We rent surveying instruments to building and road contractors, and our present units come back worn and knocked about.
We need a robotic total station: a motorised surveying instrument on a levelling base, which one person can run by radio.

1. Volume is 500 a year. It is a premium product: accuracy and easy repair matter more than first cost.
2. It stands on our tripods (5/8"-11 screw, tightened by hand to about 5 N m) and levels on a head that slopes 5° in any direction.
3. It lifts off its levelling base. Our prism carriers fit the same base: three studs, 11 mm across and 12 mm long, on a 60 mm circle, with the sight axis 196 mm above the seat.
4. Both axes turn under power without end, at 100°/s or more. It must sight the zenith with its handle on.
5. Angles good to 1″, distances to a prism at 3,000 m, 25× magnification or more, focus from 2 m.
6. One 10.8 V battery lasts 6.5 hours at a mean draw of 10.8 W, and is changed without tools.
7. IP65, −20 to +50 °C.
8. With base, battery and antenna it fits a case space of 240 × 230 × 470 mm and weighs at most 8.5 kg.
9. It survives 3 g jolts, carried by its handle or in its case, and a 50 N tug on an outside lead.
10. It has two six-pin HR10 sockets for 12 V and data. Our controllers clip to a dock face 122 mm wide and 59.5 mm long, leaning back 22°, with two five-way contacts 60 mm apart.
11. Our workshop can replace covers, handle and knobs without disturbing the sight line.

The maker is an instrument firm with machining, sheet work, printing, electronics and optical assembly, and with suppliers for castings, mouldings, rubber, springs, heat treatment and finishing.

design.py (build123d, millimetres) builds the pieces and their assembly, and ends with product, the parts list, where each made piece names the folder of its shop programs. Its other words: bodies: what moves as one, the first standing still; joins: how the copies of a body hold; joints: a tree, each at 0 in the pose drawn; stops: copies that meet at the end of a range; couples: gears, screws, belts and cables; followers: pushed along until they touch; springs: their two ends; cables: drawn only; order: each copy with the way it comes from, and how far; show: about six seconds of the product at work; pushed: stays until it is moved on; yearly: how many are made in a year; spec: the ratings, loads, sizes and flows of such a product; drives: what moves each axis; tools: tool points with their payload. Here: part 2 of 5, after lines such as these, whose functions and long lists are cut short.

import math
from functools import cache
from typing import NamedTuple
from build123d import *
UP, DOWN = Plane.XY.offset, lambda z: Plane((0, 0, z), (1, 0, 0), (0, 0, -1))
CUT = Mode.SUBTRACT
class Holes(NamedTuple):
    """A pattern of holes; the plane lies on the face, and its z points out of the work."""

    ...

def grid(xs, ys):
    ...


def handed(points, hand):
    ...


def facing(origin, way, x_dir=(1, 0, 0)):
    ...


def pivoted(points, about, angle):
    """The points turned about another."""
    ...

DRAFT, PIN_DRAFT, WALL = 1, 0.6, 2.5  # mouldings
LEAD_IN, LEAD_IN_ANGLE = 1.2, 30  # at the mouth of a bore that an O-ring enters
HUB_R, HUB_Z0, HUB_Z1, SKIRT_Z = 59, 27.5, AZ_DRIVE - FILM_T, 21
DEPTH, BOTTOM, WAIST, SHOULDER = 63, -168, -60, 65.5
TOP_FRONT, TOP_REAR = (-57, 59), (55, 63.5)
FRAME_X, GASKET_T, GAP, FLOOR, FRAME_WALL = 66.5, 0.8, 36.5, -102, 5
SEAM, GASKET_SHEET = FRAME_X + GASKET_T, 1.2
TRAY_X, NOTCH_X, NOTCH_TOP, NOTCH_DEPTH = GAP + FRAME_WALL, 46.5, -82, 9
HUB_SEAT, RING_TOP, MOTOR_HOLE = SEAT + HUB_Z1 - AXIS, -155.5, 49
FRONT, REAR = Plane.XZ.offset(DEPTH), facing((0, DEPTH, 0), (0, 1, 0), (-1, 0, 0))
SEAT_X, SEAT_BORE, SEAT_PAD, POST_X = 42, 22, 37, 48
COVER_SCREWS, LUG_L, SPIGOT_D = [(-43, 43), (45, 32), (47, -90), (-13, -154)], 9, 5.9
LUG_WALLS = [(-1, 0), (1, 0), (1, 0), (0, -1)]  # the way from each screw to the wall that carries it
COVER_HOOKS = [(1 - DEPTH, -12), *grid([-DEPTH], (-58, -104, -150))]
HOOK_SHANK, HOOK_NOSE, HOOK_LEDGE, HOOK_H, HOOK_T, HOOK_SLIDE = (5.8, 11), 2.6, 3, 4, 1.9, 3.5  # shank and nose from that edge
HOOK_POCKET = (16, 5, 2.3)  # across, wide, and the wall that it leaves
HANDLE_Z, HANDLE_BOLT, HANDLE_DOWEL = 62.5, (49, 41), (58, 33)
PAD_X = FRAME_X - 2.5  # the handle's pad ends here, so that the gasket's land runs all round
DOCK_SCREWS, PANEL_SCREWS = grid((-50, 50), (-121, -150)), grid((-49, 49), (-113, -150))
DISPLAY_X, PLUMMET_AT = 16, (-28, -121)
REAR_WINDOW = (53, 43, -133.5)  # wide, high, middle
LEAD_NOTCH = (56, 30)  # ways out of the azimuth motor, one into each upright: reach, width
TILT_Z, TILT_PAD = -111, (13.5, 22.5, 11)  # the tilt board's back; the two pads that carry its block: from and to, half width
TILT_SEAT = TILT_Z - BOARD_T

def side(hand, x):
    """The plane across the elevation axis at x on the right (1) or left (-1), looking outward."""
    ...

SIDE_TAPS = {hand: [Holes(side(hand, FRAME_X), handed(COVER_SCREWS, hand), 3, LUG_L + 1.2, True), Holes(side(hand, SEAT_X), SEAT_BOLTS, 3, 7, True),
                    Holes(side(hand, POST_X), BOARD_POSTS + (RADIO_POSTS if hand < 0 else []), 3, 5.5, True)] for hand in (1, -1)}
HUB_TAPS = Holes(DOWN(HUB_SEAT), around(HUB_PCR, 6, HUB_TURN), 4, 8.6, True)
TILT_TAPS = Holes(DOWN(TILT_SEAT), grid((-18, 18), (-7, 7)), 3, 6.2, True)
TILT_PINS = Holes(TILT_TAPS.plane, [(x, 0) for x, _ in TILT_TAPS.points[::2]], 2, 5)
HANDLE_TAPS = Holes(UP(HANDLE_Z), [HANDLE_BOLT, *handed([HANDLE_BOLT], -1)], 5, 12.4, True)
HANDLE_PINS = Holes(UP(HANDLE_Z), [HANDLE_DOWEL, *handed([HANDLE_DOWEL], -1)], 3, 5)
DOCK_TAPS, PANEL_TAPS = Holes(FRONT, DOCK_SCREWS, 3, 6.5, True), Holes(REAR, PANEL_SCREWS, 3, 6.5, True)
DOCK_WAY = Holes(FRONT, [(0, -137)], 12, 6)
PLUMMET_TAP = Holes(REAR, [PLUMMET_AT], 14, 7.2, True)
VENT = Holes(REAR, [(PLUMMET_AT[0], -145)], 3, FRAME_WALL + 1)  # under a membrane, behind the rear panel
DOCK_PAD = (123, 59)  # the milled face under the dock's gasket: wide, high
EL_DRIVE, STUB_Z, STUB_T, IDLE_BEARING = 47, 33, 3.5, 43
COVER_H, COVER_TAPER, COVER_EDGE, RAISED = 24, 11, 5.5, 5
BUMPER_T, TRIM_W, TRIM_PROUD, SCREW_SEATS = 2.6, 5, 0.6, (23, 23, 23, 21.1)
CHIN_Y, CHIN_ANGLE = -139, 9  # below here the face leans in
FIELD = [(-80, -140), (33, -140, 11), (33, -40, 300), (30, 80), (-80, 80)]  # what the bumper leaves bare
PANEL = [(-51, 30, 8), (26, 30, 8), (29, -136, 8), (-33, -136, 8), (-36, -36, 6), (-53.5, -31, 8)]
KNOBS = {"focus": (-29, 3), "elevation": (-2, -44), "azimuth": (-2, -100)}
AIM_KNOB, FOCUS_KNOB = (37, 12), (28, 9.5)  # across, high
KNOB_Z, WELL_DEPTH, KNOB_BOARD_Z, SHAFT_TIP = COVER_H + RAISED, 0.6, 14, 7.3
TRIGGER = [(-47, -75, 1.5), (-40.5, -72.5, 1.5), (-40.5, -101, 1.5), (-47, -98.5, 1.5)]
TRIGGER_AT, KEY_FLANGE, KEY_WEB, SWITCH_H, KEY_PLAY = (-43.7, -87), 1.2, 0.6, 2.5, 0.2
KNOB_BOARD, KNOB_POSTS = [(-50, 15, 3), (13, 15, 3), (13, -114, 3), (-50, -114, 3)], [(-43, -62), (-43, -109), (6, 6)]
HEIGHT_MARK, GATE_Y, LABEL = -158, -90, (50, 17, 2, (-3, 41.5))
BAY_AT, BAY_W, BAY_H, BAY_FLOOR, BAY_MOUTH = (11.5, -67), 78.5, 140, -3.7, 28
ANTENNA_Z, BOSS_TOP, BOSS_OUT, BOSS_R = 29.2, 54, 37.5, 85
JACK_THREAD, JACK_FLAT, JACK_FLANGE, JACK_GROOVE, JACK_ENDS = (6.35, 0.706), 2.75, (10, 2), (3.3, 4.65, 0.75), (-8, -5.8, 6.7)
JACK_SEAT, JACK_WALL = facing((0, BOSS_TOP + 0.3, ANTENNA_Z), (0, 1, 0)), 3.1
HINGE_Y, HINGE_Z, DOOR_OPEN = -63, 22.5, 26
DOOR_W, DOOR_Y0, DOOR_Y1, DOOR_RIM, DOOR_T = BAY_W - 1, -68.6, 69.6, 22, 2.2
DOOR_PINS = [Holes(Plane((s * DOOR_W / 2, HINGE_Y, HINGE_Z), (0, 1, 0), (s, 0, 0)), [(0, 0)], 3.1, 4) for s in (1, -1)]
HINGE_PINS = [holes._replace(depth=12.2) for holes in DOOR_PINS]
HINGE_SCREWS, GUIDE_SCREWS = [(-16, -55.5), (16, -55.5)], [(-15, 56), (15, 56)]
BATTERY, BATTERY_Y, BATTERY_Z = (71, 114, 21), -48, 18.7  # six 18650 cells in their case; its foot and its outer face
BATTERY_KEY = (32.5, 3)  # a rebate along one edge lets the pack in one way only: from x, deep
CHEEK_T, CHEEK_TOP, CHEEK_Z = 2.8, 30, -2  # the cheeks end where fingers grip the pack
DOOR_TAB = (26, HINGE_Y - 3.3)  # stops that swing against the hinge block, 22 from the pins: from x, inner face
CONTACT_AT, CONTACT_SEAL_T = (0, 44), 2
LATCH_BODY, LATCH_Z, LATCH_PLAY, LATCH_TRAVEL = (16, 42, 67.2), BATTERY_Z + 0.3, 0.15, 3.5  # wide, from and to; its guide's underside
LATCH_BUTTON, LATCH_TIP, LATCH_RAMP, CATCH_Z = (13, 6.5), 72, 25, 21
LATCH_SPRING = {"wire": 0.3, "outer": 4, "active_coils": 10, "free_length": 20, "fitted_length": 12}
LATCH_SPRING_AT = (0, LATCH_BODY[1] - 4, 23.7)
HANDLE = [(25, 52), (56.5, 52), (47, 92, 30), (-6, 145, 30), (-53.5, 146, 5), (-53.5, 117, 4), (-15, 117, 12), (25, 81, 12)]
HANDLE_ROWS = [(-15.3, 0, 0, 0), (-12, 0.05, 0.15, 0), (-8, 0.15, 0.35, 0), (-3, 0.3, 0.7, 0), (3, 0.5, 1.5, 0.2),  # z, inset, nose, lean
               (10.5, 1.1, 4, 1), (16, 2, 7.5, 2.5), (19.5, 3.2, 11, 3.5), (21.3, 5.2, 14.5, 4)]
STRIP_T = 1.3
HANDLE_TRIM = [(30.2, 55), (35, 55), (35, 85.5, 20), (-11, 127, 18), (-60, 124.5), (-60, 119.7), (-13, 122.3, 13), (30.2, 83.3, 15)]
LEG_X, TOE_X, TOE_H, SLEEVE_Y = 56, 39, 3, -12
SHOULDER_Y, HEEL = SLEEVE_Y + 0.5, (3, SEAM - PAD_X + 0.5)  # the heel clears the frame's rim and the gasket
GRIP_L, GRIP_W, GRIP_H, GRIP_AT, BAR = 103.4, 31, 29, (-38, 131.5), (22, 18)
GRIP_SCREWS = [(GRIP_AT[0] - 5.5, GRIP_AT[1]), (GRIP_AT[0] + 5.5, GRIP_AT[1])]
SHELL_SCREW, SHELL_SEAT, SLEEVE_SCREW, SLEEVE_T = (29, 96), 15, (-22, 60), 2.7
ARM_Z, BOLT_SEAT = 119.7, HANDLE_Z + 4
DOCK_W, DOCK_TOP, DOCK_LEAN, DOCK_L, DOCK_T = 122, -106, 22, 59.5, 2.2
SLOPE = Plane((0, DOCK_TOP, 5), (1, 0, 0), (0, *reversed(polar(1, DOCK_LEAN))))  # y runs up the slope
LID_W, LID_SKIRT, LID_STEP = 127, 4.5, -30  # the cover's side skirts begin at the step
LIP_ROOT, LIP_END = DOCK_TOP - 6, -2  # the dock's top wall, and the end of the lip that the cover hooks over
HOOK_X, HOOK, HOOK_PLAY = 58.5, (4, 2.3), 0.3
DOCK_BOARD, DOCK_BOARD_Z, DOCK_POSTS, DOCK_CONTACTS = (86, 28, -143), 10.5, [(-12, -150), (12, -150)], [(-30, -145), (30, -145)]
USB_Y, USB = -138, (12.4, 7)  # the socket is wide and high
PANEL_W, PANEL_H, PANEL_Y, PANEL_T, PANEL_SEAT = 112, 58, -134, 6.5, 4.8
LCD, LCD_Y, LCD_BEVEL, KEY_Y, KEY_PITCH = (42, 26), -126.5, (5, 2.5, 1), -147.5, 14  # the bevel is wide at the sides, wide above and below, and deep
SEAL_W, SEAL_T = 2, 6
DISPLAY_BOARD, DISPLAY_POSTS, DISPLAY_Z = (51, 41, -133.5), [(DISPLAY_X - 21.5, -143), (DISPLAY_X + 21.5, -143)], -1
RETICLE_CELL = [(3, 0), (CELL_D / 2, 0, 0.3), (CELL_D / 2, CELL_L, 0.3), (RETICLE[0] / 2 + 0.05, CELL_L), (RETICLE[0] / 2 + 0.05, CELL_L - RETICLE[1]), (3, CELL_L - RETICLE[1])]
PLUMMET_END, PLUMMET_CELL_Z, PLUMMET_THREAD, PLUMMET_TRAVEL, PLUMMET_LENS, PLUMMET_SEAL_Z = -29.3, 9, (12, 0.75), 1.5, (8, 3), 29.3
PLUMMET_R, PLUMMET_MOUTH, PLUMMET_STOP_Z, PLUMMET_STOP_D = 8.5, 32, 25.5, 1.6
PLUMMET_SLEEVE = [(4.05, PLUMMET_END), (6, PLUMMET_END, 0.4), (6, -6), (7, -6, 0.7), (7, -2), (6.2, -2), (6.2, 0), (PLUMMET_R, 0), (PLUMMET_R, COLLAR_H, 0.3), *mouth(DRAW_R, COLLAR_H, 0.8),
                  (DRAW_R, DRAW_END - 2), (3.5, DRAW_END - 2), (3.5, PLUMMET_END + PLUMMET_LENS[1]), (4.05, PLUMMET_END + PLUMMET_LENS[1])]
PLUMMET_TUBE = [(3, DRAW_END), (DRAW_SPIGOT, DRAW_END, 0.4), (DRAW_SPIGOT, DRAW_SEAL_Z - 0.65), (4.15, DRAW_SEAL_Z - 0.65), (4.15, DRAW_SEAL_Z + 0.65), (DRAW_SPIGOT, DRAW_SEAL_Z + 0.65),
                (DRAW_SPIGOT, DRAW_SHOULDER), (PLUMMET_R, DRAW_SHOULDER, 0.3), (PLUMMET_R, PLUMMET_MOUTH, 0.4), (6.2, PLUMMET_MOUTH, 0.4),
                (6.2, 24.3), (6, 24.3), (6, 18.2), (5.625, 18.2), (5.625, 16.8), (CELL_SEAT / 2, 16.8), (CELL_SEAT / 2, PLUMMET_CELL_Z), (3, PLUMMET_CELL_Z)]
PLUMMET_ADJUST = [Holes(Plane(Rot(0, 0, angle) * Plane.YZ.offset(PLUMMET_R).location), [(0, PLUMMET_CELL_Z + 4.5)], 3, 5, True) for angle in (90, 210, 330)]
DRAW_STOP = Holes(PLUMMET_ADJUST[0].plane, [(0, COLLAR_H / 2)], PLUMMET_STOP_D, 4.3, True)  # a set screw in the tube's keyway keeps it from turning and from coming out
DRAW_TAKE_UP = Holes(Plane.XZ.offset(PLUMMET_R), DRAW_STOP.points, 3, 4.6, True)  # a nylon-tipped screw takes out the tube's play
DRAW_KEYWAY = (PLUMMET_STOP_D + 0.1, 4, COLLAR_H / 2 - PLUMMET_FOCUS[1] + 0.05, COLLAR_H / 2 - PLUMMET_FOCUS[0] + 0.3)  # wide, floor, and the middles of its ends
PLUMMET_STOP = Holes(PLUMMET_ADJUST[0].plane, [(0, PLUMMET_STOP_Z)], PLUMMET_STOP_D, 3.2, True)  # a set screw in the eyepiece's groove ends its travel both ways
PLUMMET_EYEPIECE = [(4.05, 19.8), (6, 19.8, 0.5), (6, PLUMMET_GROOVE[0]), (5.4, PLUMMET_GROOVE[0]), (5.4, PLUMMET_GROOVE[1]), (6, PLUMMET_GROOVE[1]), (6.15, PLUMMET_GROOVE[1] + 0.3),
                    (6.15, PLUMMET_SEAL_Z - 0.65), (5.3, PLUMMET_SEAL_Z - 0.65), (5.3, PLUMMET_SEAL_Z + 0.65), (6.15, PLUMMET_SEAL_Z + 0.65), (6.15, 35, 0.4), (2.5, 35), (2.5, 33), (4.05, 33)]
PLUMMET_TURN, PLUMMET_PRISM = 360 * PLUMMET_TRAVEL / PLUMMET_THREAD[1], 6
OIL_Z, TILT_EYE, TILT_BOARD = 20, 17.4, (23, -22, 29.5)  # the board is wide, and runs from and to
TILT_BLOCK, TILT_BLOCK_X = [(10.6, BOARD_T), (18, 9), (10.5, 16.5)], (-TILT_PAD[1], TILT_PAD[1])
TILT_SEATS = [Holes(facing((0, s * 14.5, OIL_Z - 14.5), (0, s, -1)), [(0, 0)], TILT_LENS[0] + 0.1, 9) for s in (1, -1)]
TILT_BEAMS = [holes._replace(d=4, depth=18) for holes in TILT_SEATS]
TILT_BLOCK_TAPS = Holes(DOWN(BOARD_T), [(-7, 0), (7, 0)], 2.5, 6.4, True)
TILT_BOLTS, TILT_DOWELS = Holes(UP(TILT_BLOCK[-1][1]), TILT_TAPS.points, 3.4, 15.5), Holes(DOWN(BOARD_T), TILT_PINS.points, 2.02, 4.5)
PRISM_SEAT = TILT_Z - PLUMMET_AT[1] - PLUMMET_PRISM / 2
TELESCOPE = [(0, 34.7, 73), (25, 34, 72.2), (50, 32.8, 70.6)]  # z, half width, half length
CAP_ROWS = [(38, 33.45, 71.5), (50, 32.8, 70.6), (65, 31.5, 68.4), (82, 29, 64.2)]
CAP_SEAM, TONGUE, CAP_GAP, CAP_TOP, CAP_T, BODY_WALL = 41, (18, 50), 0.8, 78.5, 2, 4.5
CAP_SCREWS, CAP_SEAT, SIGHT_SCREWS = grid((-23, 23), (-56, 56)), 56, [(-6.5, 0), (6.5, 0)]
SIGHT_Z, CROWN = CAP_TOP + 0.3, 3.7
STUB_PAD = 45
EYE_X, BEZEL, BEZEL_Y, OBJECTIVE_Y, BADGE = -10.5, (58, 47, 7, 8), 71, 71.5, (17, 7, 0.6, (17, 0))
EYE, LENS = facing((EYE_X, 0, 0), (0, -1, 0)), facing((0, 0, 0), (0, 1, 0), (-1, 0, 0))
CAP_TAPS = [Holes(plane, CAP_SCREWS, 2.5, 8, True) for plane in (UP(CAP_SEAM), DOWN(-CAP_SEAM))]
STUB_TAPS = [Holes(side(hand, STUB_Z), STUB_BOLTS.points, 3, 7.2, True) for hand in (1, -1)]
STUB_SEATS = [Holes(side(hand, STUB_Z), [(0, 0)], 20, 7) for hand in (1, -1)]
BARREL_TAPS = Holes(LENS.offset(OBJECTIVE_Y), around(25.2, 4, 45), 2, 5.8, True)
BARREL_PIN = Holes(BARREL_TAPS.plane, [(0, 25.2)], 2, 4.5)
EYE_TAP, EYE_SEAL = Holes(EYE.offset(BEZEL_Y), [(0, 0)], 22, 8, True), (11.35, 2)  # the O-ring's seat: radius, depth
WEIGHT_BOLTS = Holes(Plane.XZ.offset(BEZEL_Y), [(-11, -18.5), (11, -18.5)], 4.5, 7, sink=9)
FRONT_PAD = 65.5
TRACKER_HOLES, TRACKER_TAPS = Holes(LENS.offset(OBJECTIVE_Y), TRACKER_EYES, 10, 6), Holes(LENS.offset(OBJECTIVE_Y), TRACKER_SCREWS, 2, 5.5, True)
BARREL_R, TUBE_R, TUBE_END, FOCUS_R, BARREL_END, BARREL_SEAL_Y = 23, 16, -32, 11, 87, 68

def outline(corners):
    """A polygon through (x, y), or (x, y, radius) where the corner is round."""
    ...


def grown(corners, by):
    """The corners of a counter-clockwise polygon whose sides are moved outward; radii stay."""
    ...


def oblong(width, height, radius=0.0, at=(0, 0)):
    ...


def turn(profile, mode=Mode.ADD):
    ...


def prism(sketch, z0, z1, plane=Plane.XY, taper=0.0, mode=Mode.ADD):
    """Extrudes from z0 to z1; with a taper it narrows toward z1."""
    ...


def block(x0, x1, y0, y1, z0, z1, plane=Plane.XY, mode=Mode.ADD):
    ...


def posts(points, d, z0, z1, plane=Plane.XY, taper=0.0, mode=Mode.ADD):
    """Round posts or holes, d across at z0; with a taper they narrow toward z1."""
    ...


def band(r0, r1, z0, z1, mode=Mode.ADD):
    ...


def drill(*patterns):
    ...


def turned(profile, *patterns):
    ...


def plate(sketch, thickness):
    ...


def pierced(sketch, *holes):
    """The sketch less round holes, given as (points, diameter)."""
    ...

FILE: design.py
def flutes(d, angles, width, z0, z1, taper):
    """Grooves in the rim of a knob, which follow its taper and open out toward the top."""
    lean = (z1 - z0) * math.tan(math.radians(taper))
    groove = Solid.make_cone(width / 2, width / 2 + 0.015 * (z1 - z0), z1 - z0 + 1, Plane((d / 2, 0, z0 - 0.5), z_dir=(-lean, 0, z1 - z0)))
    add([Rot(0, 0, angle) * groove for angle in angles], mode=CUT)


def pilots(points, z0, z1):
    """Cored holes for 2.2 mm thread-forming screws."""
    posts(points, 1.85, z0, z1, taper=PIN_DRAFT, mode=CUT)


def lead_in(r, z, plane, depth=LEAD_IN):
    """Opens the mouth of a bore, which lies at z."""
    posts([(0, 0)], 2 * (r + depth * math.tan(math.radians(LEAD_IN_ANGLE))), z, z - depth, plane, taper=LEAD_IN_ANGLE, mode=CUT)


def top_edges(part):
    return part.faces().sort_by(Axis.Z)[-1].outer_wire().edges()


# ================================================================ frame
@cache
def side_outline(inset=0.0, sharp=False):
    """The alidade seen along the elevation axis; two of its corners may stay sharp."""
    with BuildSketch() as sketch:
        with BuildLine():
            Polyline((-DEPTH, WAIST), (-DEPTH, BOTTOM), (DEPTH, BOTTOM), (DEPTH, WAIST))
            for corner, way in ((TOP_FRONT, -1), (TOP_REAR, 1)):
                TangentArc((way * DEPTH, WAIST), corner, tangent=(0, 1))
                TangentArc((0, SHOULDER), corner, tangent=(way, 0))
        make_face()
        for corner, radius in [(TOP_FRONT, 17), ((DEPTH, BOTTOM), 13), (TOP_REAR, 6), ((-DEPTH, BOTTOM), 6)][: 2 if sharp else 4]:
            fillet(sketch.vertices().sort_by_distance((*corner, 0))[0], radius)
        if inset:
            offset(amount=-inset, kind=Kind.INTERSECTION)
    with BuildSketch() as true_arcs:
        with BuildLine():
            for edge in sketch.wire().order_edges():
                Line(edge @ 0, edge @ 1) if edge.geom_type == GeomType.LINE else ThreePointArc(edge @ 0, edge @ 0.5, edge @ 1)
        make_face()
    return true_arcs.sketch


@cache
def frame_skin(half=FRAME_X):
    """The frame's outside, drafted both ways from the plane of the axes."""
    with BuildPart() as gap:
        for plane in (Plane.XZ, Plane.XZ.reverse()):
            prism(oblong(2 * (GAP + 1.3), 300, at=(0, (FLOOR - 1.3 + 150) * plane.y_dir.Z)), 74.5, 0, plane, taper=DRAFT)
    with BuildPart() as skin:
        prism(side_outline(), -half, half, Plane.YZ)
        add(gap.part, mode=CUT)
        inner = [f for f in skin.faces() if abs(f.normal_at().X) > 0.99 and abs(f.center().X) < GAP + 2]
        fillet([e for f in inner for e in f.edges() if abs(e.center().Y) > 1 and e.center().Z > FLOOR + 1], 4.5)
        for sx, sy in grid((1, -1), (1, -1)):  # the scoops that let the telescope's corners by
            rows = [(sy * (DEPTH + 1), NOTCH_X + 0.5, FLOOR - 1.4), (sy * (DEPTH - NOTCH_DEPTH), GAP + 1.5, FLOOR - 0.5)]
            loft([Plane.XZ.offset(-y) * outline(handed([(30, z), (x, z), (x, NOTCH_TOP - (y * sy < DEPTH)), (30, NOTCH_TOP + 1.2 * (x - 30))], sx)) for y, x, z in rows], ruled=True, mode=CUT)
        prism(oblong(DOCK_PAD[0] + 0.6, 10, at=(0, BOTTOM + 3)), -7, 0, FRONT, taper=DRAFT)  # squares the corner behind the dock
        split(bisect_by=UP(BOTTOM))
    return skin.part


def lug_outlines(hand):
    return [oblong(9 + 18 * abs(dy), 9 + 18 * abs(dz), 4.4, (hand * (y + 9 * dy), z + 9 * dz)) for (y, z), (dy, dz) in zip(COVER_SCREWS, LUG_WALLS)]


def tilt_pad(hand):
    x0, x1, half = TILT_PAD
    return oblong(x1 - x0, 2 * half, 2, (hand * (x0 + x1) / 2, 0))


@cache
def frame_room(half=FRAME_X):
    """The two trays and the box below the gap, with the lugs and pads that stand in them as cast."""
    with BuildPart() as room:
        prism(side_outline(FRAME_WALL), -half, half, Plane.YZ)
        block(-TRAY_X, TRAY_X, -DEPTH, DEPTH, FLOOR - FRAME_WALL - 0.5, 70, mode=CUT)
        fillet([e for e in room.edges() if e.bounding_box().size.X < 0.01 and abs(e.center().X) < TRAY_X + 1 and e.center().Z > FLOOR], 2.5)
        posts([(0, 0)], 2 * HUB_R + 6, BOTTOM, RING_TOP, mode=CUT)
        for hand in (1, -1):
            plane = side(hand, 0)
            prism(tilt_pad(hand), TILT_SEAT - 1.6, FLOOR, mode=CUT)
            for lug in lug_outlines(hand):
                prism(lug, FRAME_X - LUG_L, half + 1, plane, mode=CUT)
            posts(SIDE_TAPS[hand][2].points, 9, GAP, POST_X + 1.5, plane, mode=CUT)
            posts([(0, 0)], 2 * SEAT_PAD - 1, GAP, SEAT_X + 2, plane, mode=CUT)
            block(hand * GAP, hand * (HANDLE_BOLT[0] + 6), HANDLE_BOLT[1] - 6, DEPTH, HANDLE_Z - 10.5, 70, mode=CUT)
            block(hand * HANDLE_BOLT[0], hand * (half + 1), HANDLE_DOWEL[1] - 4, HANDLE_DOWEL[1] + 4, HANDLE_Z - 7.5, 70, mode=CUT)
            for sy in (1, -1):
                prism(outline([(hand * x, sy * y) for x, y in ((GAP, 44), (NOTCH_X + 7, DEPTH), (GAP, DEPTH))]), FLOOR - FRAME_WALL - 0.5, NOTCH_TOP + 16, mode=CUT)
    return room.part


def handle_pad(hand, radius=1.6):
    return oblong(PAD_X - GAP + 7, 48, radius, (hand * (PAD_X + GAP - 7) / 2, HANDLE[0][0] + 23.5))


def hook_pockets():
    """The middle of each, as y and z."""
    return [(y + HOOK_POCKET[2] + HOOK_POCKET[0] / 2, z) for y, z in COVER_HOOKS]


def rear_window():
    return oblong(*REAR_WINDOW[:2], 3.5, (DISPLAY_X, REAR_WINDOW[2]))


def lead_notch(hand):
    reach, width = LEAD_NOTCH
    return oblong(reach - 30, width, 6.5, (hand * (reach + 30) / 2, 0))


@cache
def make_frame():
    with BuildPart() as frame:
        add(frame_skin())
        add(frame_room(), mode=CUT)
        for hand in (1, -1):
            posts([(0, 0)], 2 * SEAT_BORE, 0, SEAT_X, side(hand, 0), mode=CUT)
            lead_in(SEAT_BORE, SEAT_X, side(hand, 0))
            posts([(0, 0)], 2 * SEAT_PAD, SEAT_X, SEAT_X + 3, side(hand, 0), mode=CUT)
            prism(lead_notch(hand), HUB_SEAT, RING_TOP + 0.5, mode=CUT)
            posts(SIDE_TAPS[hand][2].points, 10, POST_X, POST_X + 2, side(hand, 0), mode=CUT)
            prism(handle_pad(hand), HANDLE_Z, 70, mode=CUT)
            prism(tilt_pad(hand), TILT_SEAT - 2, TILT_SEAT, mode=CUT)
            posts(handed(hook_pockets(), hand), HOOK_POCKET[0], FRAME_X - HOOK_LEDGE - HOOK_POCKET[1], FRAME_X - HOOK_LEDGE, side(hand, 0), mode=CUT)
            drill(*SIDE_TAPS[hand])
        posts([(0, 0)], 2 * HUB_R, BOTTOM, HUB_SEAT, mode=CUT)
        posts([(0, 0)], 2 * MOTOR_HOLE, BOTTOM, RING_TOP + 1, mode=CUT)
        prism(rear_window(), -FRAME_WALL - 0.5, 1, REAR, mode=CUT)
        drill(HUB_TAPS, TILT_TAPS, TILT_PINS, HANDLE_TAPS, HANDLE_PINS, DOCK_TAPS, DOCK_WAY, PANEL_TAPS, PLUMMET_TAP, VENT)
    return frame.part


# ================================================================ side covers
@cache
def side_body(inset):
    """The outside of a cover with its bumper, or a face that lies `inset` under it."""
    with BuildPart() as body:
        prism(side_outline(inset, True), 0, COVER_H - inset, taper=COVER_TAPER)
        chin = Plane((0, CHIN_Y, COVER_H), (1, 0, 0), (0, -math.sin(math.radians(CHIN_ANGLE)), math.cos(math.radians(CHIN_ANGLE))))
        split(bisect_by=chin.offset(-inset), keep=Keep.BOTTOM)
        face = [f for f in body.faces() if f.normal_at().Z > 0.9]
        rim = [e for f in face for e in f.edges() if abs(e.center().Y - CHIN_Y) > 1]
        corners = [min(body.edges(), key=lambda e: (e.center() - Vector(*at, COVER_H / 2)).length) for at in ((-DEPTH, BOTTOM), TOP_REAR)]
        fillet([*rim, *corners], max(COVER_EDGE - inset, 0.6))
    return body.part


def field(grow):
    with BuildPart() as body:
        prism(outline([(x, y, *(r + grow for r in radius)) for x, y, *radius in grown(FIELD, grow + 0.3)]), -2, COVER_H + 2, taper=0.7)
    return body.part


def on_side(shape, hand):
    return shape if hand > 0 else shape.mirror(Plane.YZ)


def cover_body(inset, hand):
    """A cover, stepped down where the bumper lies on it."""
    with BuildPart() as body:
        add(side_body(inset))
        add(field(-inset), mode=Mode.INTERSECT)
        add(side_body(inset + BUMPER_T + 0.2))
    return on_side(body.part, hand)


def cover_bosses(hand):
    points = handed(COVER_SCREWS, hand)
    posts(points[:1], 8.4, COVER_H - 1, 0, taper=DRAFT)
    for at, seat in zip(points[1:], SCREW_SEATS[1:]):
        posts([at], 8.4, seat - 1.5, 0, taper=DRAFT)
    posts(points, SPIGOT_D, 0, -GASKET_T)  # they pass the gasket's ears and set its squeeze
    posts(points[:1], 6.4, SCREW_SEATS[0], COVER_H + 1, mode=CUT)
    posts(points, 3.9, -2, COVER_H, taper=PIN_DRAFT, mode=CUT)
    prism(oblong(2, 11, at=(hand * (1 - DEPTH), GATE_Y)), 0, 1.6, taper=DRAFT)  # land for the gate


def cover_hooks(hand, body):
    """Ribs behind the front wall, inside the cover's `body`, that end in hooks."""
    (front, back), catch = HOOK_SHANK, -GASKET_T - HOOK_LEDGE
    with BuildPart() as ribs:
        for x, y in COVER_HOOKS:
            prism(oblong(back + 2, HOOK_T, at=(hand * (x + back / 2 - 0.6), y)), KNOB_Z, catch - HOOK_H, taper=0.5)
    with BuildPart() as outlines:
        for x, y in COVER_HOOKS:
            nose = [(front, 0), (front, catch), (HOOK_NOSE + 0.9, catch), (HOOK_NOSE, catch - 0.5), (HOOK_NOSE + 0.2, catch - HOOK_H), (back + 1, catch - HOOK_H), (back + 1, 0)]
            prism(outline([(hand * (x + dx), z) for dx, z in nose]), -y - HOOK_T, -y + HOOK_T, Plane.XZ)
        add(body)
    return ribs.part & outlines.part


@cache
def knob_cover_body(inset):
    with BuildPart() as panel:
        prism(outline(grown([(x, y, r - inset / 2) for x, y, r in reversed(PANEL)], -inset)), COVER_H - inset - 0.5, KNOB_Z - inset, taper=30)
    with BuildPart() as body:
        add([cover_body(inset, 1), panel.part])
    return body.part


@cache
def make_knob_cover():
    with BuildPart() as cover:
        add(knob_cover_body(0))
        add(knob_cover_body(WALL), mode=CUT)
        cover_bosses(1)
        add(cover_hooks(1, knob_cover_body(WALL / 2)))
        for name, at in KNOBS.items():
            posts([at], (FOCUS_KNOB if name == "focus" else AIM_KNOB)[0] + 3, KNOB_Z - WELL_DEPTH, KNOB_Z + 1, mode=CUT)
        posts(KNOBS.values(), 9.2, KNOB_BOARD_Z, KNOB_Z, mode=CUT)
        prism(outline(TRIGGER), KNOB_BOARD_Z, COVER_H + 1, mode=CUT)
        for angle in range(0, 360, 90):  # the mark of the elevation axis
            prism(Rot(0, 0, angle) * oblong(4.5, 1, at=(3.5, 0)), KNOB_Z - 0.4, KNOB_Z + 1, mode=CUT)
        posts([(0, 0)], 1, KNOB_Z - 0.4, KNOB_Z + 1, mode=CUT)
        prism(oblong(*LABEL), COVER_H - 0.25, COVER_H + 1, mode=CUT)  # recess for a label
        for at, top in zip(KNOB_POSTS, (COVER_H, COVER_H, KNOB_Z)):
            posts([at], 5.4, top - 1, KNOB_BOARD_Z, taper=DRAFT)
        for at, top in zip(KNOB_POSTS, (COVER_H, COVER_H, KNOB_Z)):
            pilots([at], KNOB_BOARD_Z, top - WALL)
    return cover.part


def bay(inset, top=BAY_MOUTH):
    """The battery's bay, or a face that lies `inset` behind its walls."""
    spread = 2 * inset + 2 * (top - BAY_FLOOR) * math.tan(math.radians(DRAFT))
    with BuildPart() as body:
        prism(oblong(BAY_W + spread, BAY_H + spread, 3 + spread / 2, BAY_AT), top, BAY_FLOOR - inset, taper=DRAFT)
    return body.part


@cache
def battery_cover_body(inset):
    with BuildPart() as boss:
        prism(oblong(40 - 2 * inset, 60, 7, (0, BOSS_TOP - 30 - inset)), COVER_H - inset - 1, BOSS_OUT + 1, taper=DRAFT)
        prism(outline([(-22 + inset, 20), (22 - inset, 20), (12 - inset, 44), (-12 + inset, 44)]), 0, -60, Plane.XZ, mode=Mode.INTERSECT)
        posts([(BOSS_TOP + 4, BOSS_OUT - BOSS_R)], 2 * (BOSS_R - inset), -30, 30, Plane.YZ, mode=Mode.INTERSECT)
    with BuildPart() as body:
        add([cover_body(inset, -1), boss.part])
        add(bay(inset), mode=CUT)
    return body.part


def latch_window():
    """The window for the latch, in the bay's top wall."""
    with BuildPart() as window:
        prism(oblong(14, 5, at=(BAY_AT[0], BAY_AT[1] + BAY_H / 2 + 2.2)), BAY_FLOOR - WALL - 1, CATCH_Z, taper=PIN_DRAFT)
    return window.part


def d_outline(d, flat):
    """A circle with a flat toward +y."""
    with BuildSketch() as sketch:
        Circle(d / 2)
        add(oblong(d, d, at=(0, flat + d / 2)), mode=CUT)
    return sketch.sketch


def jack_hole():
    return d_outline(JACK_THREAD[0] + 0.15, JACK_FLAT + 0.08)


@cache
def make_battery_cover():
    middle, edge = Plane((*BAY_AT, 0)), BAY_H / 2 + 0.3
    ramp = [(edge, CATCH_Z + 0.1), (edge + 4 * math.tan(math.radians(LATCH_RAMP)), CATCH_Z + 4.1), (edge, CATCH_Z + 4.1)]
    with BuildPart() as cover:
        add([battery_cover_body(0), bay(WALL, 1)])
        add([battery_cover_body(WALL), bay(0), latch_window()], mode=CUT)
        cover_bosses(-1)
        add(cover_hooks(-1, battery_cover_body(WALL / 2)))
        block(-6, 6, -5.8, ANTENNA_Z - COVER_H + 1, -1.5, 0, JACK_SEAT)
        block(-5, 5, -5.8, ANTENNA_Z - COVER_H + WALL, -JACK_WALL, -1.5, JACK_SEAT)
        prism(jack_hole(), -JACK_WALL, 0, JACK_SEAT, mode=CUT)
        prism(outline(ramp), -7, 7, Plane(middle.location * Plane.YZ.location), mode=CUT)  # leads the latch in
        prism(oblong(20.2, 8.2, at=CONTACT_AT), BAY_FLOOR - WALL, BAY_FLOOR + 1, middle, mode=CUT)
        posts(HINGE_SCREWS, 3.2, BAY_FLOOR - WALL, BAY_FLOOR + 1, middle, mode=CUT)
    return cover.part


@cache
def make_bumper(hand):
    with BuildPart() as bumper:
        add(side_body(0))
        add([side_body(BUMPER_T), field(TRIM_W + 0.3)], mode=CUT)
        for at, seat in zip(COVER_SCREWS[1:], SCREW_SEATS[1:]):
            posts([at], 6.4, seat, COVER_H + 1, mode=CUT)
            posts([at], 9.4, 15, seat - 1.5, mode=CUT)
        posts(COVER_SCREWS[1:], 3.4, 0, COVER_H, mode=CUT)
        prism(oblong(22, 1.8, 0.7, (4, HEIGHT_MARK)), COVER_H - 4.5, COVER_H - 1.8, taper=2)  # ledge of the lower height mark
    return on_side(bumper.part, hand)


@cache
def make_trim(hand):
    """The hard edge rail between cover and bumper."""
    with BuildPart() as trim:
        add(side_body(-TRIM_PROUD))
        add(field(TRIM_W + 0.1), mode=Mode.INTERSECT)
        add([side_body(BUMPER_T + 0.15), field(0.05)], mode=CUT)
    return on_side(trim.part, hand)


def gasket_outline():
    with BuildSketch() as sketch:
        add(side_outline(0.2))
        add(side_outline(5.4), mode=CUT)
        add(lug_outlines(1))
        add(side_outline(0.2), mode=Mode.INTERSECT)
    return pierced(sketch.sketch, (COVER_SCREWS, SPIGOT_D + 0.1))


def make_gasket():
    return plate(gasket_outline(), GASKET_SHEET)


@cache
def make_knob(d, height):
    with BuildPart() as knob:
        posts([(0, 0)], d, 0, height, taper=2)
        chamfer(top_edges(knob), 1)
        posts([(0, 0)], d - 5, 0, height - 2.2, taper=2, mode=CUT)
        band(4.5, d / 2 - 5.5, height - 0.5, height, CUT)
        band(2, 3, height - 0.4, height, CUT)
        ribs = range(0, 360, 8 if d > 30 else 10)
        flutes(d, ribs, 1.1, 0, height, 2)
        with BuildSketch(UP(height)), PolarLocations(d / 2 - 4, len(ribs)):  # a ring of notches in the face, for a fingertip
            Rectangle(2, 0.8)
        extrude(amount=-0.4, mode=CUT)
        posts([(0, 0)], 10, height - 2, 3, taper=DRAFT)
        prism(d_shaft(6.5), 3, SHAFT_TIP, mode=CUT)
        if height - 2.2 > SHAFT_TIP + 1:
            posts([(-0.75, 0)], 4.2, SHAFT_TIP, height - 2.2, taper=DRAFT, mode=CUT)
    return knob.part


def d_shaft(d):
    with BuildSketch() as sketch:
        Circle(d / 2)
        with Locations((d - 1.5, 0)):
            Rectangle(d, d, mode=CUT)
    return sketch.sketch


def make_trigger():
    corners, floor = TRIGGER[::-1], COVER_H - WALL - KEY_FLANGE
    with BuildPart() as key:
        prism(outline(grown(corners, 3.5)), floor, floor + KEY_FLANGE)
        prism(outline(grown(corners, 1.8)), floor + KEY_WEB, floor + KEY_FLANGE, mode=CUT)  # the web that flexes
        prism(outline(grown(corners, -0.25)), floor + KEY_WEB, COVER_H + 1.8, taper=2)
        posts([TRIGGER_AT], 3.5, floor, KNOB_BOARD_Z + SWITCH_H + KEY_PLAY)
        posts([TRIGGER_AT], 2.4, COVER_H + 1.5, COVER_H + 2, mode=CUT)  # the dimple in its middle
    return key.part


# ================================================================ battery door, in the left cover's coordinates about the bay's middle
def door_body(inset):
    with BuildPart() as body:
        prism(oblong(DOOR_W - 2 * inset, DOOR_Y1 - DOOR_Y0 - 2 * inset, 4.5 - 1.65 * inset, (0, (DOOR_Y0 + DOOR_Y1) / 2)), DOOR_RIM, KNOB_Z - inset * DOOR_T / 2, taper=3)
        fillet(top_edges(body), 2.6 - inset)
    return body.part


@cache
def make_door(drilled=True):
    root, edge, foot = KNOB_Z - DOOR_T + 0.5, DOOR_W / 2 - 0.1, DOOR_Y0 + 0.1
    (button_w, button_h), (key_x, key_depth) = LATCH_BUTTON, BATTERY_KEY
    window = (LATCH_BODY[2] - 0.2 - button_h - LATCH_TRAVEL, LATCH_BODY[2] - 0.2)
    with BuildPart() as door:
        add(door_body(0))
        add(door_body(2), mode=CUT)
        for s in (1, -1):  # the battery's pocket: cheeks, the stops at their feet, and ribs that the pack slides on
            prism(oblong(1.9, CHEEK_TOP - foot - 2, at=(s * (edge - 1.95), (CHEEK_TOP + foot) / 2 + 1)), root, DOOR_RIM, taper=DRAFT)
            corner = [(DOOR_TAB[0], foot), (edge, foot, 4.4), (edge, CHEEK_TOP), (edge - CHEEK_T, CHEEK_TOP), (edge - CHEEK_T, DOOR_TAB[1]), (DOOR_TAB[0], DOOR_TAB[1])]
            prism(oblong(edge - DOOR_TAB[0] - 1.8, 1.1, at=(s * ((edge + DOOR_TAB[0]) / 2 - 1.2), DOOR_TAB[1] - 0.35)), root, DOOR_RIM, taper=DRAFT)
            prism(outline(handed(corner, s)), DOOR_RIM, CHEEK_Z, taper=PIN_DRAFT)
            prism(oblong(1.4, 100, at=(s * 25, BATTERY_Y + 54)), root, BATTERY_Z, taper=PIN_DRAFT)
        for y in (BATTERY_Y + 6, BATTERY_Y + 40, CHEEK_TOP - 4):  # the key
            prism(oblong(edge - key_x - 1.8, 1.4, at=((edge + key_x - 1) / 2, y)), root, BATTERY_Z - key_depth + 0.3, taper=PIN_DRAFT)
        prism(oblong(56, 2.2, at=(0, BATTERY_Y - 1.1)), root, 3, taper=PIN_DRAFT)
        posts(GUIDE_SCREWS, 5.4, root, LATCH_Z + 3.5, taper=DRAFT)
        pilots(GUIDE_SCREWS, LATCH_Z + 3.5, KNOB_Z - 1.2)
        block(-button_w / 2 - 0.3, button_w / 2 + 0.3, *window, root - 1, KNOB_Z + 1, mode=CUT)
        prism(oblong(button_w + 0.6, 14, 3, (0, window[0] - 3)), KNOB_Z - 0.6, KNOB_Z + 1, mode=CUT)  # recess for the thumb
        if drilled:
            drill(*DOOR_PINS)
    return door.part


def make_door_hinge():
    half, front, lean = DOOR_W / 2 - CHEEK_T - 0.4, BATTERY_Y - 2.5, math.tan(math.radians(PIN_DRAFT))
    pad = [(DOOR_TAB[1] - (DOOR_RIM - z) * lean, z) for z in (CHEEK_Z + 5, CHEEK_Z - 1.5)]
    back = pivoted([(HINGE_Y - 2.6, HINGE_Z), (HINGE_Y - 2.6, CHEEK_Z + 6), *pad], (HINGE_Y, HINGE_Z), DOOR_OPEN)  # only its pad meets the open door
    with BuildPart() as hinge:
        prism(outline([*back, (back[-1][0], BAY_FLOOR), (front, BAY_FLOOR), (front, 12), (HINGE_Y + 2, HINGE_Z + 1)]), -half, half, Plane.YZ)
        posts([(HINGE_Y, HINGE_Z)], 6, -half, half, Plane.YZ)
        block(2 - DOOR_TAB[0], DOOR_TAB[0] - 2, HINGE_Y - 4, front, BAY_FLOOR, 6)
        posts(HINGE_SCREWS, 2.3, BAY_FLOOR, BAY_FLOOR + 8, mode=CUT)
        drill(*HINGE_PINS)
    return hinge.part


def contact_seal_outline():
    """The foam frame that the battery presses round its contacts."""
    with BuildSketch() as sketch:
        add(oblong(30, 18, 3, CONTACT_AT))
        add(oblong(22, 10, 1, CONTACT_AT), mode=CUT)
    return sketch.sketch


def make_contact_seal():
    return plate(contact_seal_outline(), CONTACT_SEAL_T)


def make_latch():
    (w, y0, y1), (_, spring_y, _) = LATCH_BODY, LATCH_SPRING_AT
    low, high, catch = LATCH_Z + 1.5 + LATCH_PLAY, KNOB_Z - DOOR_T - LATCH_PLAY, CATCH_Z - LATCH_PLAY
    nose = LATCH_TIP - 1.5 * math.tan(math.radians(LATCH_RAMP))
    with BuildPart() as latch:
        block(-w / 2, w / 2, y0, y1, low, high)
        prism(oblong(*LATCH_BUTTON, 1, (0, y1 - 0.2 - LATCH_BUTTON[1] / 2)), high, KNOB_Z + 2.5)
        prism(outline([(y1 - 2.7, LATCH_Z), (nose, LATCH_Z), (LATCH_TIP, LATCH_Z + 1.5), (LATCH_TIP, catch), (y1 - 2.7, catch)]), -6, 6, Plane.YZ)  # tongue with its lead-in
        block(-2.25, 2.25, y0, spring_y + LATCH_SPRING["fitted_length"], low, high, mode=CUT)
    return latch.part


def make_latch_keeper():
    """Closes the window behind the latch's tongue."""
    foot, top, lean = BAY_FLOOR - WALL, CATCH_Z + 0.2, math.tan(math.radians(DRAFT))
    face, back = BAY_H / 2, BAY_H / 2 + WALL
    with BuildPart() as keeper:
        prism(outline([(back, foot), (back + 1.5, foot), (back + 1.5 + (top - foot) * lean, top), (back + (top - foot) * lean, top)]), -10, 10, Plane.YZ)
        prism(outline([(face, foot), (back + 1, foot), (back + 1, LATCH_Z - 1), (face + (LATCH_Z - 1 - foot) * lean, LATCH_Z - 1)]), -6.7, 6.7, Plane.YZ)
    return keeper.part


def make_latch_guide():
    (w, _, y1), (_, spring_y, _) = LATCH_BODY, LATCH_SPRING_AT
    half, top = w / 2 + LATCH_PLAY, KNOB_Z - DOOR_T
    with BuildPart() as guide:
        block(-half - 2, half + 2, spring_y - 2, y1 - 0.2, LATCH_Z, top)
        prism(oblong(2 * GUIDE_SCREWS[1][0] + 7, 8, 2, (0, GUIDE_SCREWS[1][1])), LATCH_Z + 1.8, LATCH_Z + 3.5)
        block(-half, half, spring_y, y1, LATCH_Z + 1.5, top, mode=CUT)
        block(-6.3, 6.3, y1 - 3 - LATCH_TRAVEL, y1, LATCH_Z, top, mode=CUT)
        posts(GUIDE_SCREWS, 2.5, LATCH_Z, top, mode=CUT)
    return guide.part


# ================================================================ handle
@cache
def handle_skin(inset=0.0):
    sections = []
    for z, shrink, nose, lean in HANDLE_ROWS:
        corners = [(x + nose * (x < -40), y - nose / 5 * (y > 135), *r) for x, y, *r in grown(HANDLE, -shrink - inset)]
        depth = inset * (z / HANDLE_ROWS[-1][0]) ** 3 if z > 0 else inset * 0.1 * (z == HANDLE_ROWS[0][0])
        sections.append(Pos(0, HANDLE_Z, z - depth) * Rot(-lean, 0, 0) * Pos(0, -HANDLE_Z) * outline(corners))
    with BuildPart() as skin:
        loft(sections)
    return skin.part


def shell_cuts():
    """What the shell leaves free: the leg, and the side cover under its foot."""
    with BuildPart() as cuts:
        prism(oblong(120, 180, at=(SLEEVE_Y + 59.2, 100)), -17, 0, taper=DRAFT)
        prism(oblong(200, 60, at=(0, HANDLE_Z - 32.3)), -17, 30, taper=DRAFT)
        add(side_body(-TRIM_PROUD - 0.2))
    return cuts.part

def sleeve_hole(hand):
    return Holes(facing((0, ARM_Z - SLEEVE_T, -SEAM), (0, -1, 0)), handed([SLEEVE_SCREW], hand), 3.4, SLEEVE_T + 1)


@cache
def make_handle_shell(hand, drilled=True):
    with BuildPart() as shell:
        add(handle_skin())
        add([handle_skin(2.2), shell_cuts()], mode=CUT)
        posts([SHELL_SCREW], 8.6, SHELL_SEAT + 2.5, 0, taper=DRAFT)
        posts([SHELL_SCREW], 6.3, 25, SHELL_SEAT, taper=DRAFT, mode=CUT)
        posts([SHELL_SCREW], 3.8, 0, SHELL_SEAT + 1, taper=PIN_DRAFT, mode=CUT)
        prism(oblong(7, 1.4, at=(SLEEVE_SCREW[0], ARM_Z - 0.7)), 3, SLEEVE_SCREW[1] - SEAM - 3.7, taper=PIN_DRAFT)
        if drilled:
            drill(sleeve_hole(1))
    return on_side(shell.part, hand)


@cache
def make_handle_trim(hand):
    """The rub strip that carries the bumper's rail on up the handle."""
    with BuildPart() as trim:
        add(handle_skin(-STRIP_T))
        prism(outline(HANDLE_TRIM), HANDLE_ROWS[0][0] + 0.3, 30, mode=Mode.INTERSECT)
        add(handle_skin(-0.05), mode=CUT)
        block(-70, 70, 40, HANDLE_Z - 1.5, -20, 30, mode=CUT)
    return on_side(trim.part, hand)


@cache
def leg_outline(stepped=True):
    """The leg seen from outside; its arm is stepped in to enter the shell's sleeve."""
    with BuildSketch() as sketch:
        add(outline(grown(HANDLE, -0.2)))
        if stepped:
            add(oblong(100, 200, at=(SHOULDER_Y - 50, 100)), mode=CUT)
            add(outline([(x + 1.5 * (x < -40), y - 0.4 * (y > 135), *r) for x, y, *r in grown(HANDLE, -2.7)]))
            fillet(sketch.vertices().filter_by_position(Axis.X, SHOULDER_Y - 0.01, SHOULDER_Y + 0.01).sort_by(Axis.Y)[1:3], 1.6)
        add(oblong(200, 40, at=(0, HANDLE_Z - 20)), mode=CUT)
    return sketch.sketch


def leg_holes(hand):
    """Holes by the face that they enter: the outside, the sole, the toe and the arm's underside."""
    sole, arm = (facing((0, y, -SEAM), (0, -1, 0)) for y in (HANDLE_Z, ARM_Z))
    return {"grip": Holes(Plane.XY, handed(GRIP_SCREWS, hand), 4.5, SEAM - LEG_X + 1, sink=9), "shell": Holes(Plane.XY, handed([SHELL_SCREW], hand), 3, 6.5, True),
            "bolt": Holes(sole, handed([HANDLE_BOLT[::-1]], hand), 5.5, 6), "dowel": Holes(sole, handed([HANDLE_DOWEL[::-1]], hand), 3.1, 6),
            "head": Holes(facing((0, BOLT_SEAT + 18, -SEAM), (0, 1, 0), (-1, 0, 0)), handed([HANDLE_BOLT[::-1]], -hand), 10, 18),
            "sleeve": Holes(arm, handed([SLEEVE_SCREW], hand), 3, 5, True)}


@cache
def make_handle_leg(hand):
    toe = [(HANDLE_Z, TOE_X - SEAM), (HANDLE_Z + TOE_H, TOE_X - SEAM), (HANDLE_Z + TOE_H + LEG_X - TOE_X, LEG_X - SEAM), (160, LEG_X - SEAM), (160, 0), (HANDLE_Z, 0)]
    holes = leg_holes(hand)
    with BuildPart() as leg:
        prism(on_side(leg_outline(), hand), TOE_X - SEAM, 0)
        prism(outline(toe), -70, 70, Plane.YZ, mode=Mode.INTERSECT)
        block(-70, 70, HANDLE_Z, HANDLE_Z + HEEL[0], -HEEL[1], 0, mode=CUT)
        drill(*holes.values())
    return leg.part


BAR_TAPS = [Holes(plane, [(x - GRIP_AT[0], 0) for x, _ in GRIP_SCREWS], 4, 10, True) for plane in (UP(LEG_X), DOWN(-LEG_X))]


def make_grip_bar(drilled=True):
    with BuildPart() as bar:
        prism(oblong(*BAR), -LEG_X, LEG_X)
        if drilled:
            drill(*BAR_TAPS)
    return bar.part


def make_grip():
    with BuildPart() as grip:
        prism(oblong(GRIP_W, GRIP_H, 5), -GRIP_L / 2, GRIP_L / 2)
        fillet(grip.edges().filter_by(Axis.Z, reverse=True), 0.8)
        prism(oblong(*BAR), -LEG_X, LEG_X, mode=CUT)
    return grip.part


# ================================================================ dock
def dock_body(inset):
    top = LIP_ROOT - inset if inset else DOCK_TOP
    with BuildPart() as body:
        prism(oblong(DOCK_W - 2 * inset, top - BOTTOM - inset, 3.5 - inset, (0, (top + BOTTOM + inset) / 2)), 0, 32, taper=DRAFT)
        block(-70, 70, inset - DOCK_L, 20, -60, -inset, SLOPE, Mode.INTERSECT)
        posts(DOCK_SCREWS, 7.2 + 1.6 * inset, 26, DOCK_T - 1.1 * inset, taper=DRAFT, mode=CUT)
    return body.part


def dock_notches():
    """The throat behind the lip that the cover hooks over, and the seat of the USB socket."""
    tip = SLOPE.from_local_coords((0, LIP_END)).Z
    with BuildPart() as notches:
        prism(oblong(DOCK_W + 10, 20, at=(0, LIP_ROOT + 10)), 0, tip, taper=DRAFT)
        add(dock_body(0), mode=Mode.INTERSECT)
        block(-70, 70, -30, LIP_END, -DOCK_T, 10, SLOPE, CUT)
        prism(oblong(5, USB[0] + 0.3, at=(1 - DOCK_W / 2, USB_Y)), 0, USB[1], taper=DRAFT)
    return notches.part


@cache
def make_dock():
    with BuildPart() as room:
        add(dock_body(DOCK_T))
        posts(DOCK_POSTS, 5.6, 26, DOCK_BOARD_Z, taper=DRAFT, mode=CUT)
    with BuildPart() as dock:
        add(dock_body(0))
        add([room.part, dock_notches()], mode=CUT)
        posts(DOCK_SCREWS, SPIGOT_D, 0, -GASKET_T)  # they pass the gasket and set its squeeze
        posts(DOCK_SCREWS, 3.4, -1, 3, mode=CUT)
        pilots(DOCK_POSTS, DOCK_BOARD_Z, DOCK_BOARD_Z + 7)
        for at in DOCK_CONTACTS:
            prism(oblong(22.1, 8.1, 2, at), DOCK_BOARD_Z, 30, mode=CUT)
    return dock.part


def dock_gasket_outline():
    with BuildSketch() as sketch:
        add(oblong(DOCK_W - 0.2, LIP_ROOT - BOTTOM - 0.2, 3, (0, (LIP_ROOT + BOTTOM) / 2)))
        add(oblong(88, LIP_ROOT - BOTTOM - 14, 3, (0, (LIP_ROOT + BOTTOM) / 2)), mode=CUT)
    return pierced(sketch.sketch, (DOCK_SCREWS, SPIGOT_D + 0.1))


def make_dock_gasket():
    return plate(dock_gasket_outline(), GASKET_SHEET)


def lid_body(inset):
    """The dock's cover, in the coordinates of the slope."""
    length = DOCK_L + 3.1 - 2 * inset
    with BuildPart() as body:
        prism(oblong(LID_W - 2 * inset, length, 3.2 - inset, (0, length / 2 - DOCK_L - 2.6 + inset)), -LID_SKIRT, DOCK_T - inset, taper=DRAFT)
        if not inset:
            fillet(top_edges(body), 1.6)
            prism(oblong(19, 4, at=(0, -DOCK_L - 0.6)), -LID_SKIRT, DOCK_T, taper=DRAFT)  # the land that the latch catches
    return body.part


def hook_outlines(grow=0.0):
    return [oblong(HOOK[0] + grow, HOOK[1] + grow, at=(s * HOOK_X, 0.5 - DOCK_T - HOOK[1] / 2)) for s in (1, -1)]


def hook_windows():
    with BuildPart() as windows:
        for sketch in hook_outlines(0.3):
            prism(sketch, DOCK_T + 0.5, -DOCK_T - HOOK_PLAY, taper=DRAFT)
    return windows.part


def skirt_gaps():
    """Where the cover has no side skirts."""
    with BuildPart() as gaps:
        prism(outline([(LID_STEP - 2, -LID_SKIRT), (LIP_END - 1, -LID_SKIRT), (LIP_END - 1.5, 0), (LID_STEP, 0)]), -LID_W, LID_W, Plane.YZ)
        block(-LID_W / 2 + DOCK_T + 0.2, LID_W / 2 - DOCK_T - 0.2, -DOCK_L, 0, -LID_SKIRT, 0, mode=CUT)
        add(lid_body(0), mode=Mode.INTERSECT)
    return gaps.part


@cache
def make_dock_cover():
    with BuildPart() as lid:
        add(lid_body(0))
        add([lid_body(DOCK_T), skirt_gaps()], mode=CUT)
        for sketch in hook_outlines():
            prism(Pos(0, 0.1) * sketch, -LID_SKIRT, -DOCK_T - HOOK_PLAY)
        add(hook_windows(), mode=CUT)
        prism(oblong(29, 16, 4.5, (0, -DOCK_L - 2.5)), -LID_SKIRT, -1.5, taper=DRAFT)  # finger loop
        block(-15, 15, -DOCK_L - 0.45, -DOCK_L + 7, -LID_SKIRT - 1, -1, mode=CUT)
        prism(oblong(22, 5, 2, (0, -DOCK_L - 5.1)), -LID_SKIRT - 1, 0, mode=CUT)
    return lid.part


def make_dock_latch():
    y = -DOCK_L
    with BuildPart() as latch:
        barb = [(y - 1.4, DOCK_T), (y - 1.4, DOCK_T + 0.2), (y - 2.9, DOCK_T + 2.45)]
        prism(outline([(y, -17), (y, -10), (y - 2.9, -10), (y - 2.9, DOCK_T), *barb, (y - 4.4, DOCK_T + 2.45), (y - 4.4, -17)]), -8.5, 8.5, Plane.YZ)
    return latch.part


# ================================================================ rear panel and plummet
def panel_body(inset):
    with BuildPart() as body:
        prism(oblong(PANEL_W - 2 * inset, PANEL_H - 2 * inset, 6 - inset, (0, PANEL_Y)), 0, PANEL_T - inset, taper=3)
        fillet(top_edges(body), 2.7 - inset)
        posts([PLUMMET_AT], 24 - 2 * inset, 1, 12 - inset, taper=4)
    return body.part


KEYS = [(DISPLAY_X + k * KEY_PITCH, KEY_Y) for k in (-1, 0, 1)]


@cache
def make_rear_panel():
    with BuildPart() as panel:
        add(panel_body(0))
        add(panel_body(DOCK_T), mode=CUT)
        posts(PANEL_SCREWS, 7.6, PANEL_T - 1, 0, taper=DRAFT)
        posts(PANEL_SCREWS, 6.2, PANEL_SEAT, PANEL_T, mode=CUT)
        posts(PANEL_SCREWS, 3.5, 0, PANEL_T, taper=PIN_DRAFT, mode=CUT)
        posts(DISPLAY_POSTS, 4.8, PANEL_T - 1, DISPLAY_Z, taper=DRAFT)
        pilots(DISPLAY_POSTS, DISPLAY_Z, DISPLAY_Z + 5.6)
        posts([PLUMMET_AT], 2 * PLUMMET_R + 0.4, 0, 13, mode=CUT)
        opening = [oblong(LCD[0] - 6 + 2 * k * LCD_BEVEL[0], LCD[1] - 5 + 2 * k * LCD_BEVEL[1], 1.5, (DISPLAY_X, LCD_Y)) for k in (0, 1)]
        prism(opening[0], 0, PANEL_T, mode=CUT)
        loft([UP(PANEL_T - LCD_BEVEL[2]) * opening[0], UP(PANEL_T) * opening[1]], ruled=True, mode=CUT)
        for at in KEYS:
            prism(oblong(10.5, 7.5, 1.7, at), 0, PANEL_T, mode=CUT)
    return panel.part


def seal_outline():
    """The foam frame between the panel and the rim of the display's window."""
    w, h, y = REAR_WINDOW
    with BuildSketch() as sketch:
        add(oblong(w + 2 * SEAL_W + 0.6, h + 2 * SEAL_W + 0.6, 3, (DISPLAY_X, y)))
        add(oblong(w + 0.6, h + 0.6, 2, (DISPLAY_X, y)), mode=CUT)
    return sketch.sketch


def make_display_seal():
    return plate(seal_outline(), SEAL_T)


def make_keypad():
    inside = PANEL_T - DOCK_T
    floor = inside - KEY_FLANGE
    with BuildPart() as pad:
        prism(oblong(2 * KEY_PITCH + 15, 12, 2, (DISPLAY_X, KEY_Y)), floor, inside)
        for at in KEYS:  # the webs that flex
            prism(oblong(12.6, 9.6, 2.5, at), floor + KEY_WEB, inside, mode=CUT)
        posts(DISPLAY_POSTS, 5.4, 0, inside, mode=CUT)
        for at in KEYS:
            prism(oblong(10, 7, 1.5, at), floor + KEY_WEB, PANEL_T + 1.5, taper=3)
        posts(KEYS, 3.5, floor, DISPLAY_Z + SWITCH_H + KEY_PLAY)
    return pad.part


def make_plummet_sleeve():
    return turned(PLUMMET_SLEEVE, DRAW_STOP, DRAW_TAKE_UP)


def make_plummet_tube():
    width, floor, z0, z1 = DRAW_KEYWAY
    with BuildPart() as tube:
        turn(PLUMMET_TUBE)
        with BuildSketch(Plane.XZ.offset(-floor)):
            SlotCenterPoint((0, (z0 + z1) / 2), (0, z1), width)
        extrude(amount=-2, mode=CUT)
        drill(*PLUMMET_ADJUST, PLUMMET_STOP)
    return tube.part


def make_reticle_cell():
    return turned(RETICLE_CELL)


def make_plummet_eyepiece():
    return turned(PLUMMET_EYEPIECE)


def make_plummet_knob():
    skirt, shoulder = PLUMMET_R + 0.2, PLUMMET_MOUTH + PLUMMET_TRAVEL + 0.2
    with BuildPart() as knob:
        turn([(skirt, 24), (9.7, 24), (10.3, 27), (10.3, 35), (8.8, 38), (3.5, 38), (2.5, 35), (6.25, 35), (6.25, shoulder), (skirt, shoulder)])
        flutes(21.4, range(0, 360, 20), 1.6, 26, 38, 0)
    return knob.part


def tilt_block_outline():
    return outline(TILT_BLOCK + handed(TILT_BLOCK[::-1], -1))


def make_tilt_block():
    """Holds the tilt reader's two lenses, and the plummet's prism between their beams."""
    with BuildPart() as part:
        prism(tilt_block_outline(), *TILT_BLOCK_X, Plane.YZ)
        block(*TILT_BLOCK_X, -PLUMMET_PRISM / 2 - 0.05, PLUMMET_PRISM / 2 + 0.05, PRISM_SEAT, OIL_Z, mode=CUT)
        drill(*TILT_SEATS, *TILT_BEAMS, TILT_BLOCK_TAPS, TILT_BOLTS, TILT_DOWELS)
    return part.part


# ================================================================ telescope, outside
def through(rows, inset):
    with BuildPart() as body:
        loft([UP(z) * oblong(2 * (x - inset), 2 * (y - inset), max(5 - inset, 2)) for z, x, y in rows])
    return body.part


def below_seam(lift, reach=80):
    """All that lies between the two caps' seams, which step up over the eyepiece and the objective."""
    x, z = TONGUE
    foot, shift = x + z - CAP_SEAM, lift * math.tan(math.radians(22.5))
    upper = [(reach, CAP_SEAM + lift), (foot + shift, CAP_SEAM + lift), (x + shift, z + lift)]
    half = [(p, -q) for p, q in reversed(upper)] + upper
    with BuildPart() as body:
        prism(outline(half + handed(half[::-1], -1)), -reach, reach, Plane.XZ)
    return body.part


@cache
def telescope_skin():
    rows = [*TELESCOPE, (52, 32.68, 70.45)]
    with BuildPart() as skin:
        add(through(rows, 0))
        mirror(about=Plane.XY)
    return skin.part


@cache
def telescope_room():
    """The inside as cast."""
    x, y = TELESCOPE[-1][1] - BODY_WALL + 1, TELESCOPE[-1][2] - BODY_WALL + 0.7
    with BuildPart() as room:
        prism(oblong(2 * x, 2 * y, 3), -70, 70)
        for hand in (1, -1):
            posts([(0, 0)], 42, 27, 36, side(hand, 0), mode=CUT)
        for px, py in CAP_SCREWS:
            for z0, z1 in ((CAP_SEAM - 7, CAP_SEAM + 2), (-CAP_SEAM - 2, 7 - CAP_SEAM)):
                prism(oblong(20, 24, 4, (px + math.copysign(6, px), py + math.copysign(8, py))), z0, z1, mode=CUT)
        posts([(0, 0)], 2 * BARREL_R + 10, 60, 70, LENS, mode=CUT)
        block(-x, x, -70, -FRONT_PAD, -35, 16, mode=CUT)
    return room.part


def bezel_outline(grow=0.0):
    w, h, c, r = BEZEL[0] / 2, BEZEL[1] / 2, *BEZEL[2:]
    half = [(w - c, -h, r), (w, c - h, r), (w, h - c, r), (w - c, h, r)]
    return outline(grown(half + handed(half[::-1], -1), grow))


RIM_Y = TELESCOPE[-1][2] - BODY_WALL + 0.5


@cache
def make_telescope_body():
    with BuildPart() as body:
        add(telescope_skin())
        add(below_seam(0), mode=Mode.INTERSECT)
        add(telescope_room(), mode=CUT)
        for s in (1, -1):
            block(-40, 40, -RIM_Y, RIM_Y, s * CAP_SEAM, s * 60, mode=CUT)
            posts([(0, 0)], STUB_PAD, STUB_Z, 40, side(s, 0), mode=CUT)
        prism(bezel_outline(0.2), BEZEL_Y, 80, Plane.XZ, mode=CUT)
        block(-40, 40, OBJECTIVE_Y, 80, -60, 60, mode=CUT)
        posts([(0, 0)], 2 * BARREL_R, 55, 80, LENS, mode=CUT)
        lead_in(BARREL_R, OBJECTIVE_Y, LENS)
        posts([(0, 0)], 2 * EYE_SEAL[0], BEZEL_Y - EYE_SEAL[1], BEZEL_Y, EYE, mode=CUT)
        lead_in(EYE_SEAL[0], BEZEL_Y, EYE, LEAD_IN / 2)
        drill(*CAP_TAPS, *STUB_TAPS, *STUB_SEATS, BARREL_TAPS, BARREL_PIN, EYE_TAP, WEIGHT_BOLTS, TRACKER_HOLES, TRACKER_TAPS)
    return body.part


def crown(top):
    with BuildSketch() as sketch:
        with BuildLine():
            arc = ThreePointArc((-36, top - CROWN), (0, top), (36, top - CROWN))
            Polyline(arc @ 1, (36, 20), (-36, 20), arc @ 0)
        make_face()
    return sketch.sketch


@cache
def cap_body(inset):
    with BuildPart() as body:
        add(through(CAP_ROWS, inset))
        loft([Plane.XZ.offset(y) * crown(CAP_TOP - inset - drop) for y, drop in ((-76, CROWN), (0, 0), (76, CROWN))], mode=Mode.INTERSECT)
        if not inset:
            fillet(max(body.faces(), key=lambda f: f.center().Z).edges(), 1.8)
        posts(CAP_SCREWS, 5.6 + 1.3 * inset, CAP_TOP, CAP_SEAT - inset, taper=DRAFT, mode=CUT)
    return body.part


@cache
def make_cap():
    with BuildPart() as cap:
        add(cap_body(0))
        add([cap_body(CAP_T), below_seam(CAP_GAP)], mode=CUT)
        posts(CAP_SCREWS, 7, CAP_SEAT - 1, CAP_SEAM, taper=DRAFT)
        posts(CAP_SCREWS, 3.2, CAP_SEAM, CAP_SEAT, taper=PIN_DRAFT, mode=CUT)
        posts(SIGHT_SCREWS, 5, CAP_TOP - 1.5, CAP_TOP - 7, taper=DRAFT)
        prism(oblong(23, 35, 4), CAP_TOP - 1.4, SIGHT_Z, taper=10)
        pilots(SIGHT_SCREWS, SIGHT_Z, SIGHT_Z - 5.6)
    return cap.part


def make_cap_seal():
    with BuildPart() as seal:
        add(through(CAP_ROWS, 0.25))
        add(below_seam(CAP_GAP + 0.3), mode=Mode.INTERSECT)
        add([below_seam(0)], mode=CUT)
        prism(oblong(2 * 30.9, 2 * 68.5, 3), 30, 60, mode=CUT)
    return seal.part


def make_sight():
    with BuildPart() as sight:
        prism(oblong(20, 12, 4), 0, 1.8)
        prism(outline([(-4, 0), (4, 0), (3.2, 8.6, 1.2), (-3.2, 8.6, 1.2)]), -16.5, 16.5, Plane.XZ)
        posts([(0, 5.2)], 4, -17, 17, Plane.XZ, mode=CUT)
        posts(SIGHT_SCREWS, 2.5, 0, 2, mode=CUT)
    return sight.part


def make_bezel():
    with BuildPart() as bezel:
        prism(bezel_outline(), BEZEL_Y, 74.3)
        chamfer(top_edges(bezel), 0.6)
        prism(oblong(BEZEL[0] - 1.4, BEZEL[1] - 2 * BEZEL[2] - 4), 74.3, 75.5, taper=40)
        posts([(EYE_X, 0)], 33, 74, 75.5)
        posts([(EYE_X, 0)], 26.4, BEZEL_Y, 76, mode=CUT)
        prism(oblong(*BADGE), 75.1, 76, mode=CUT)  # recess for the badge
    return bezel.part
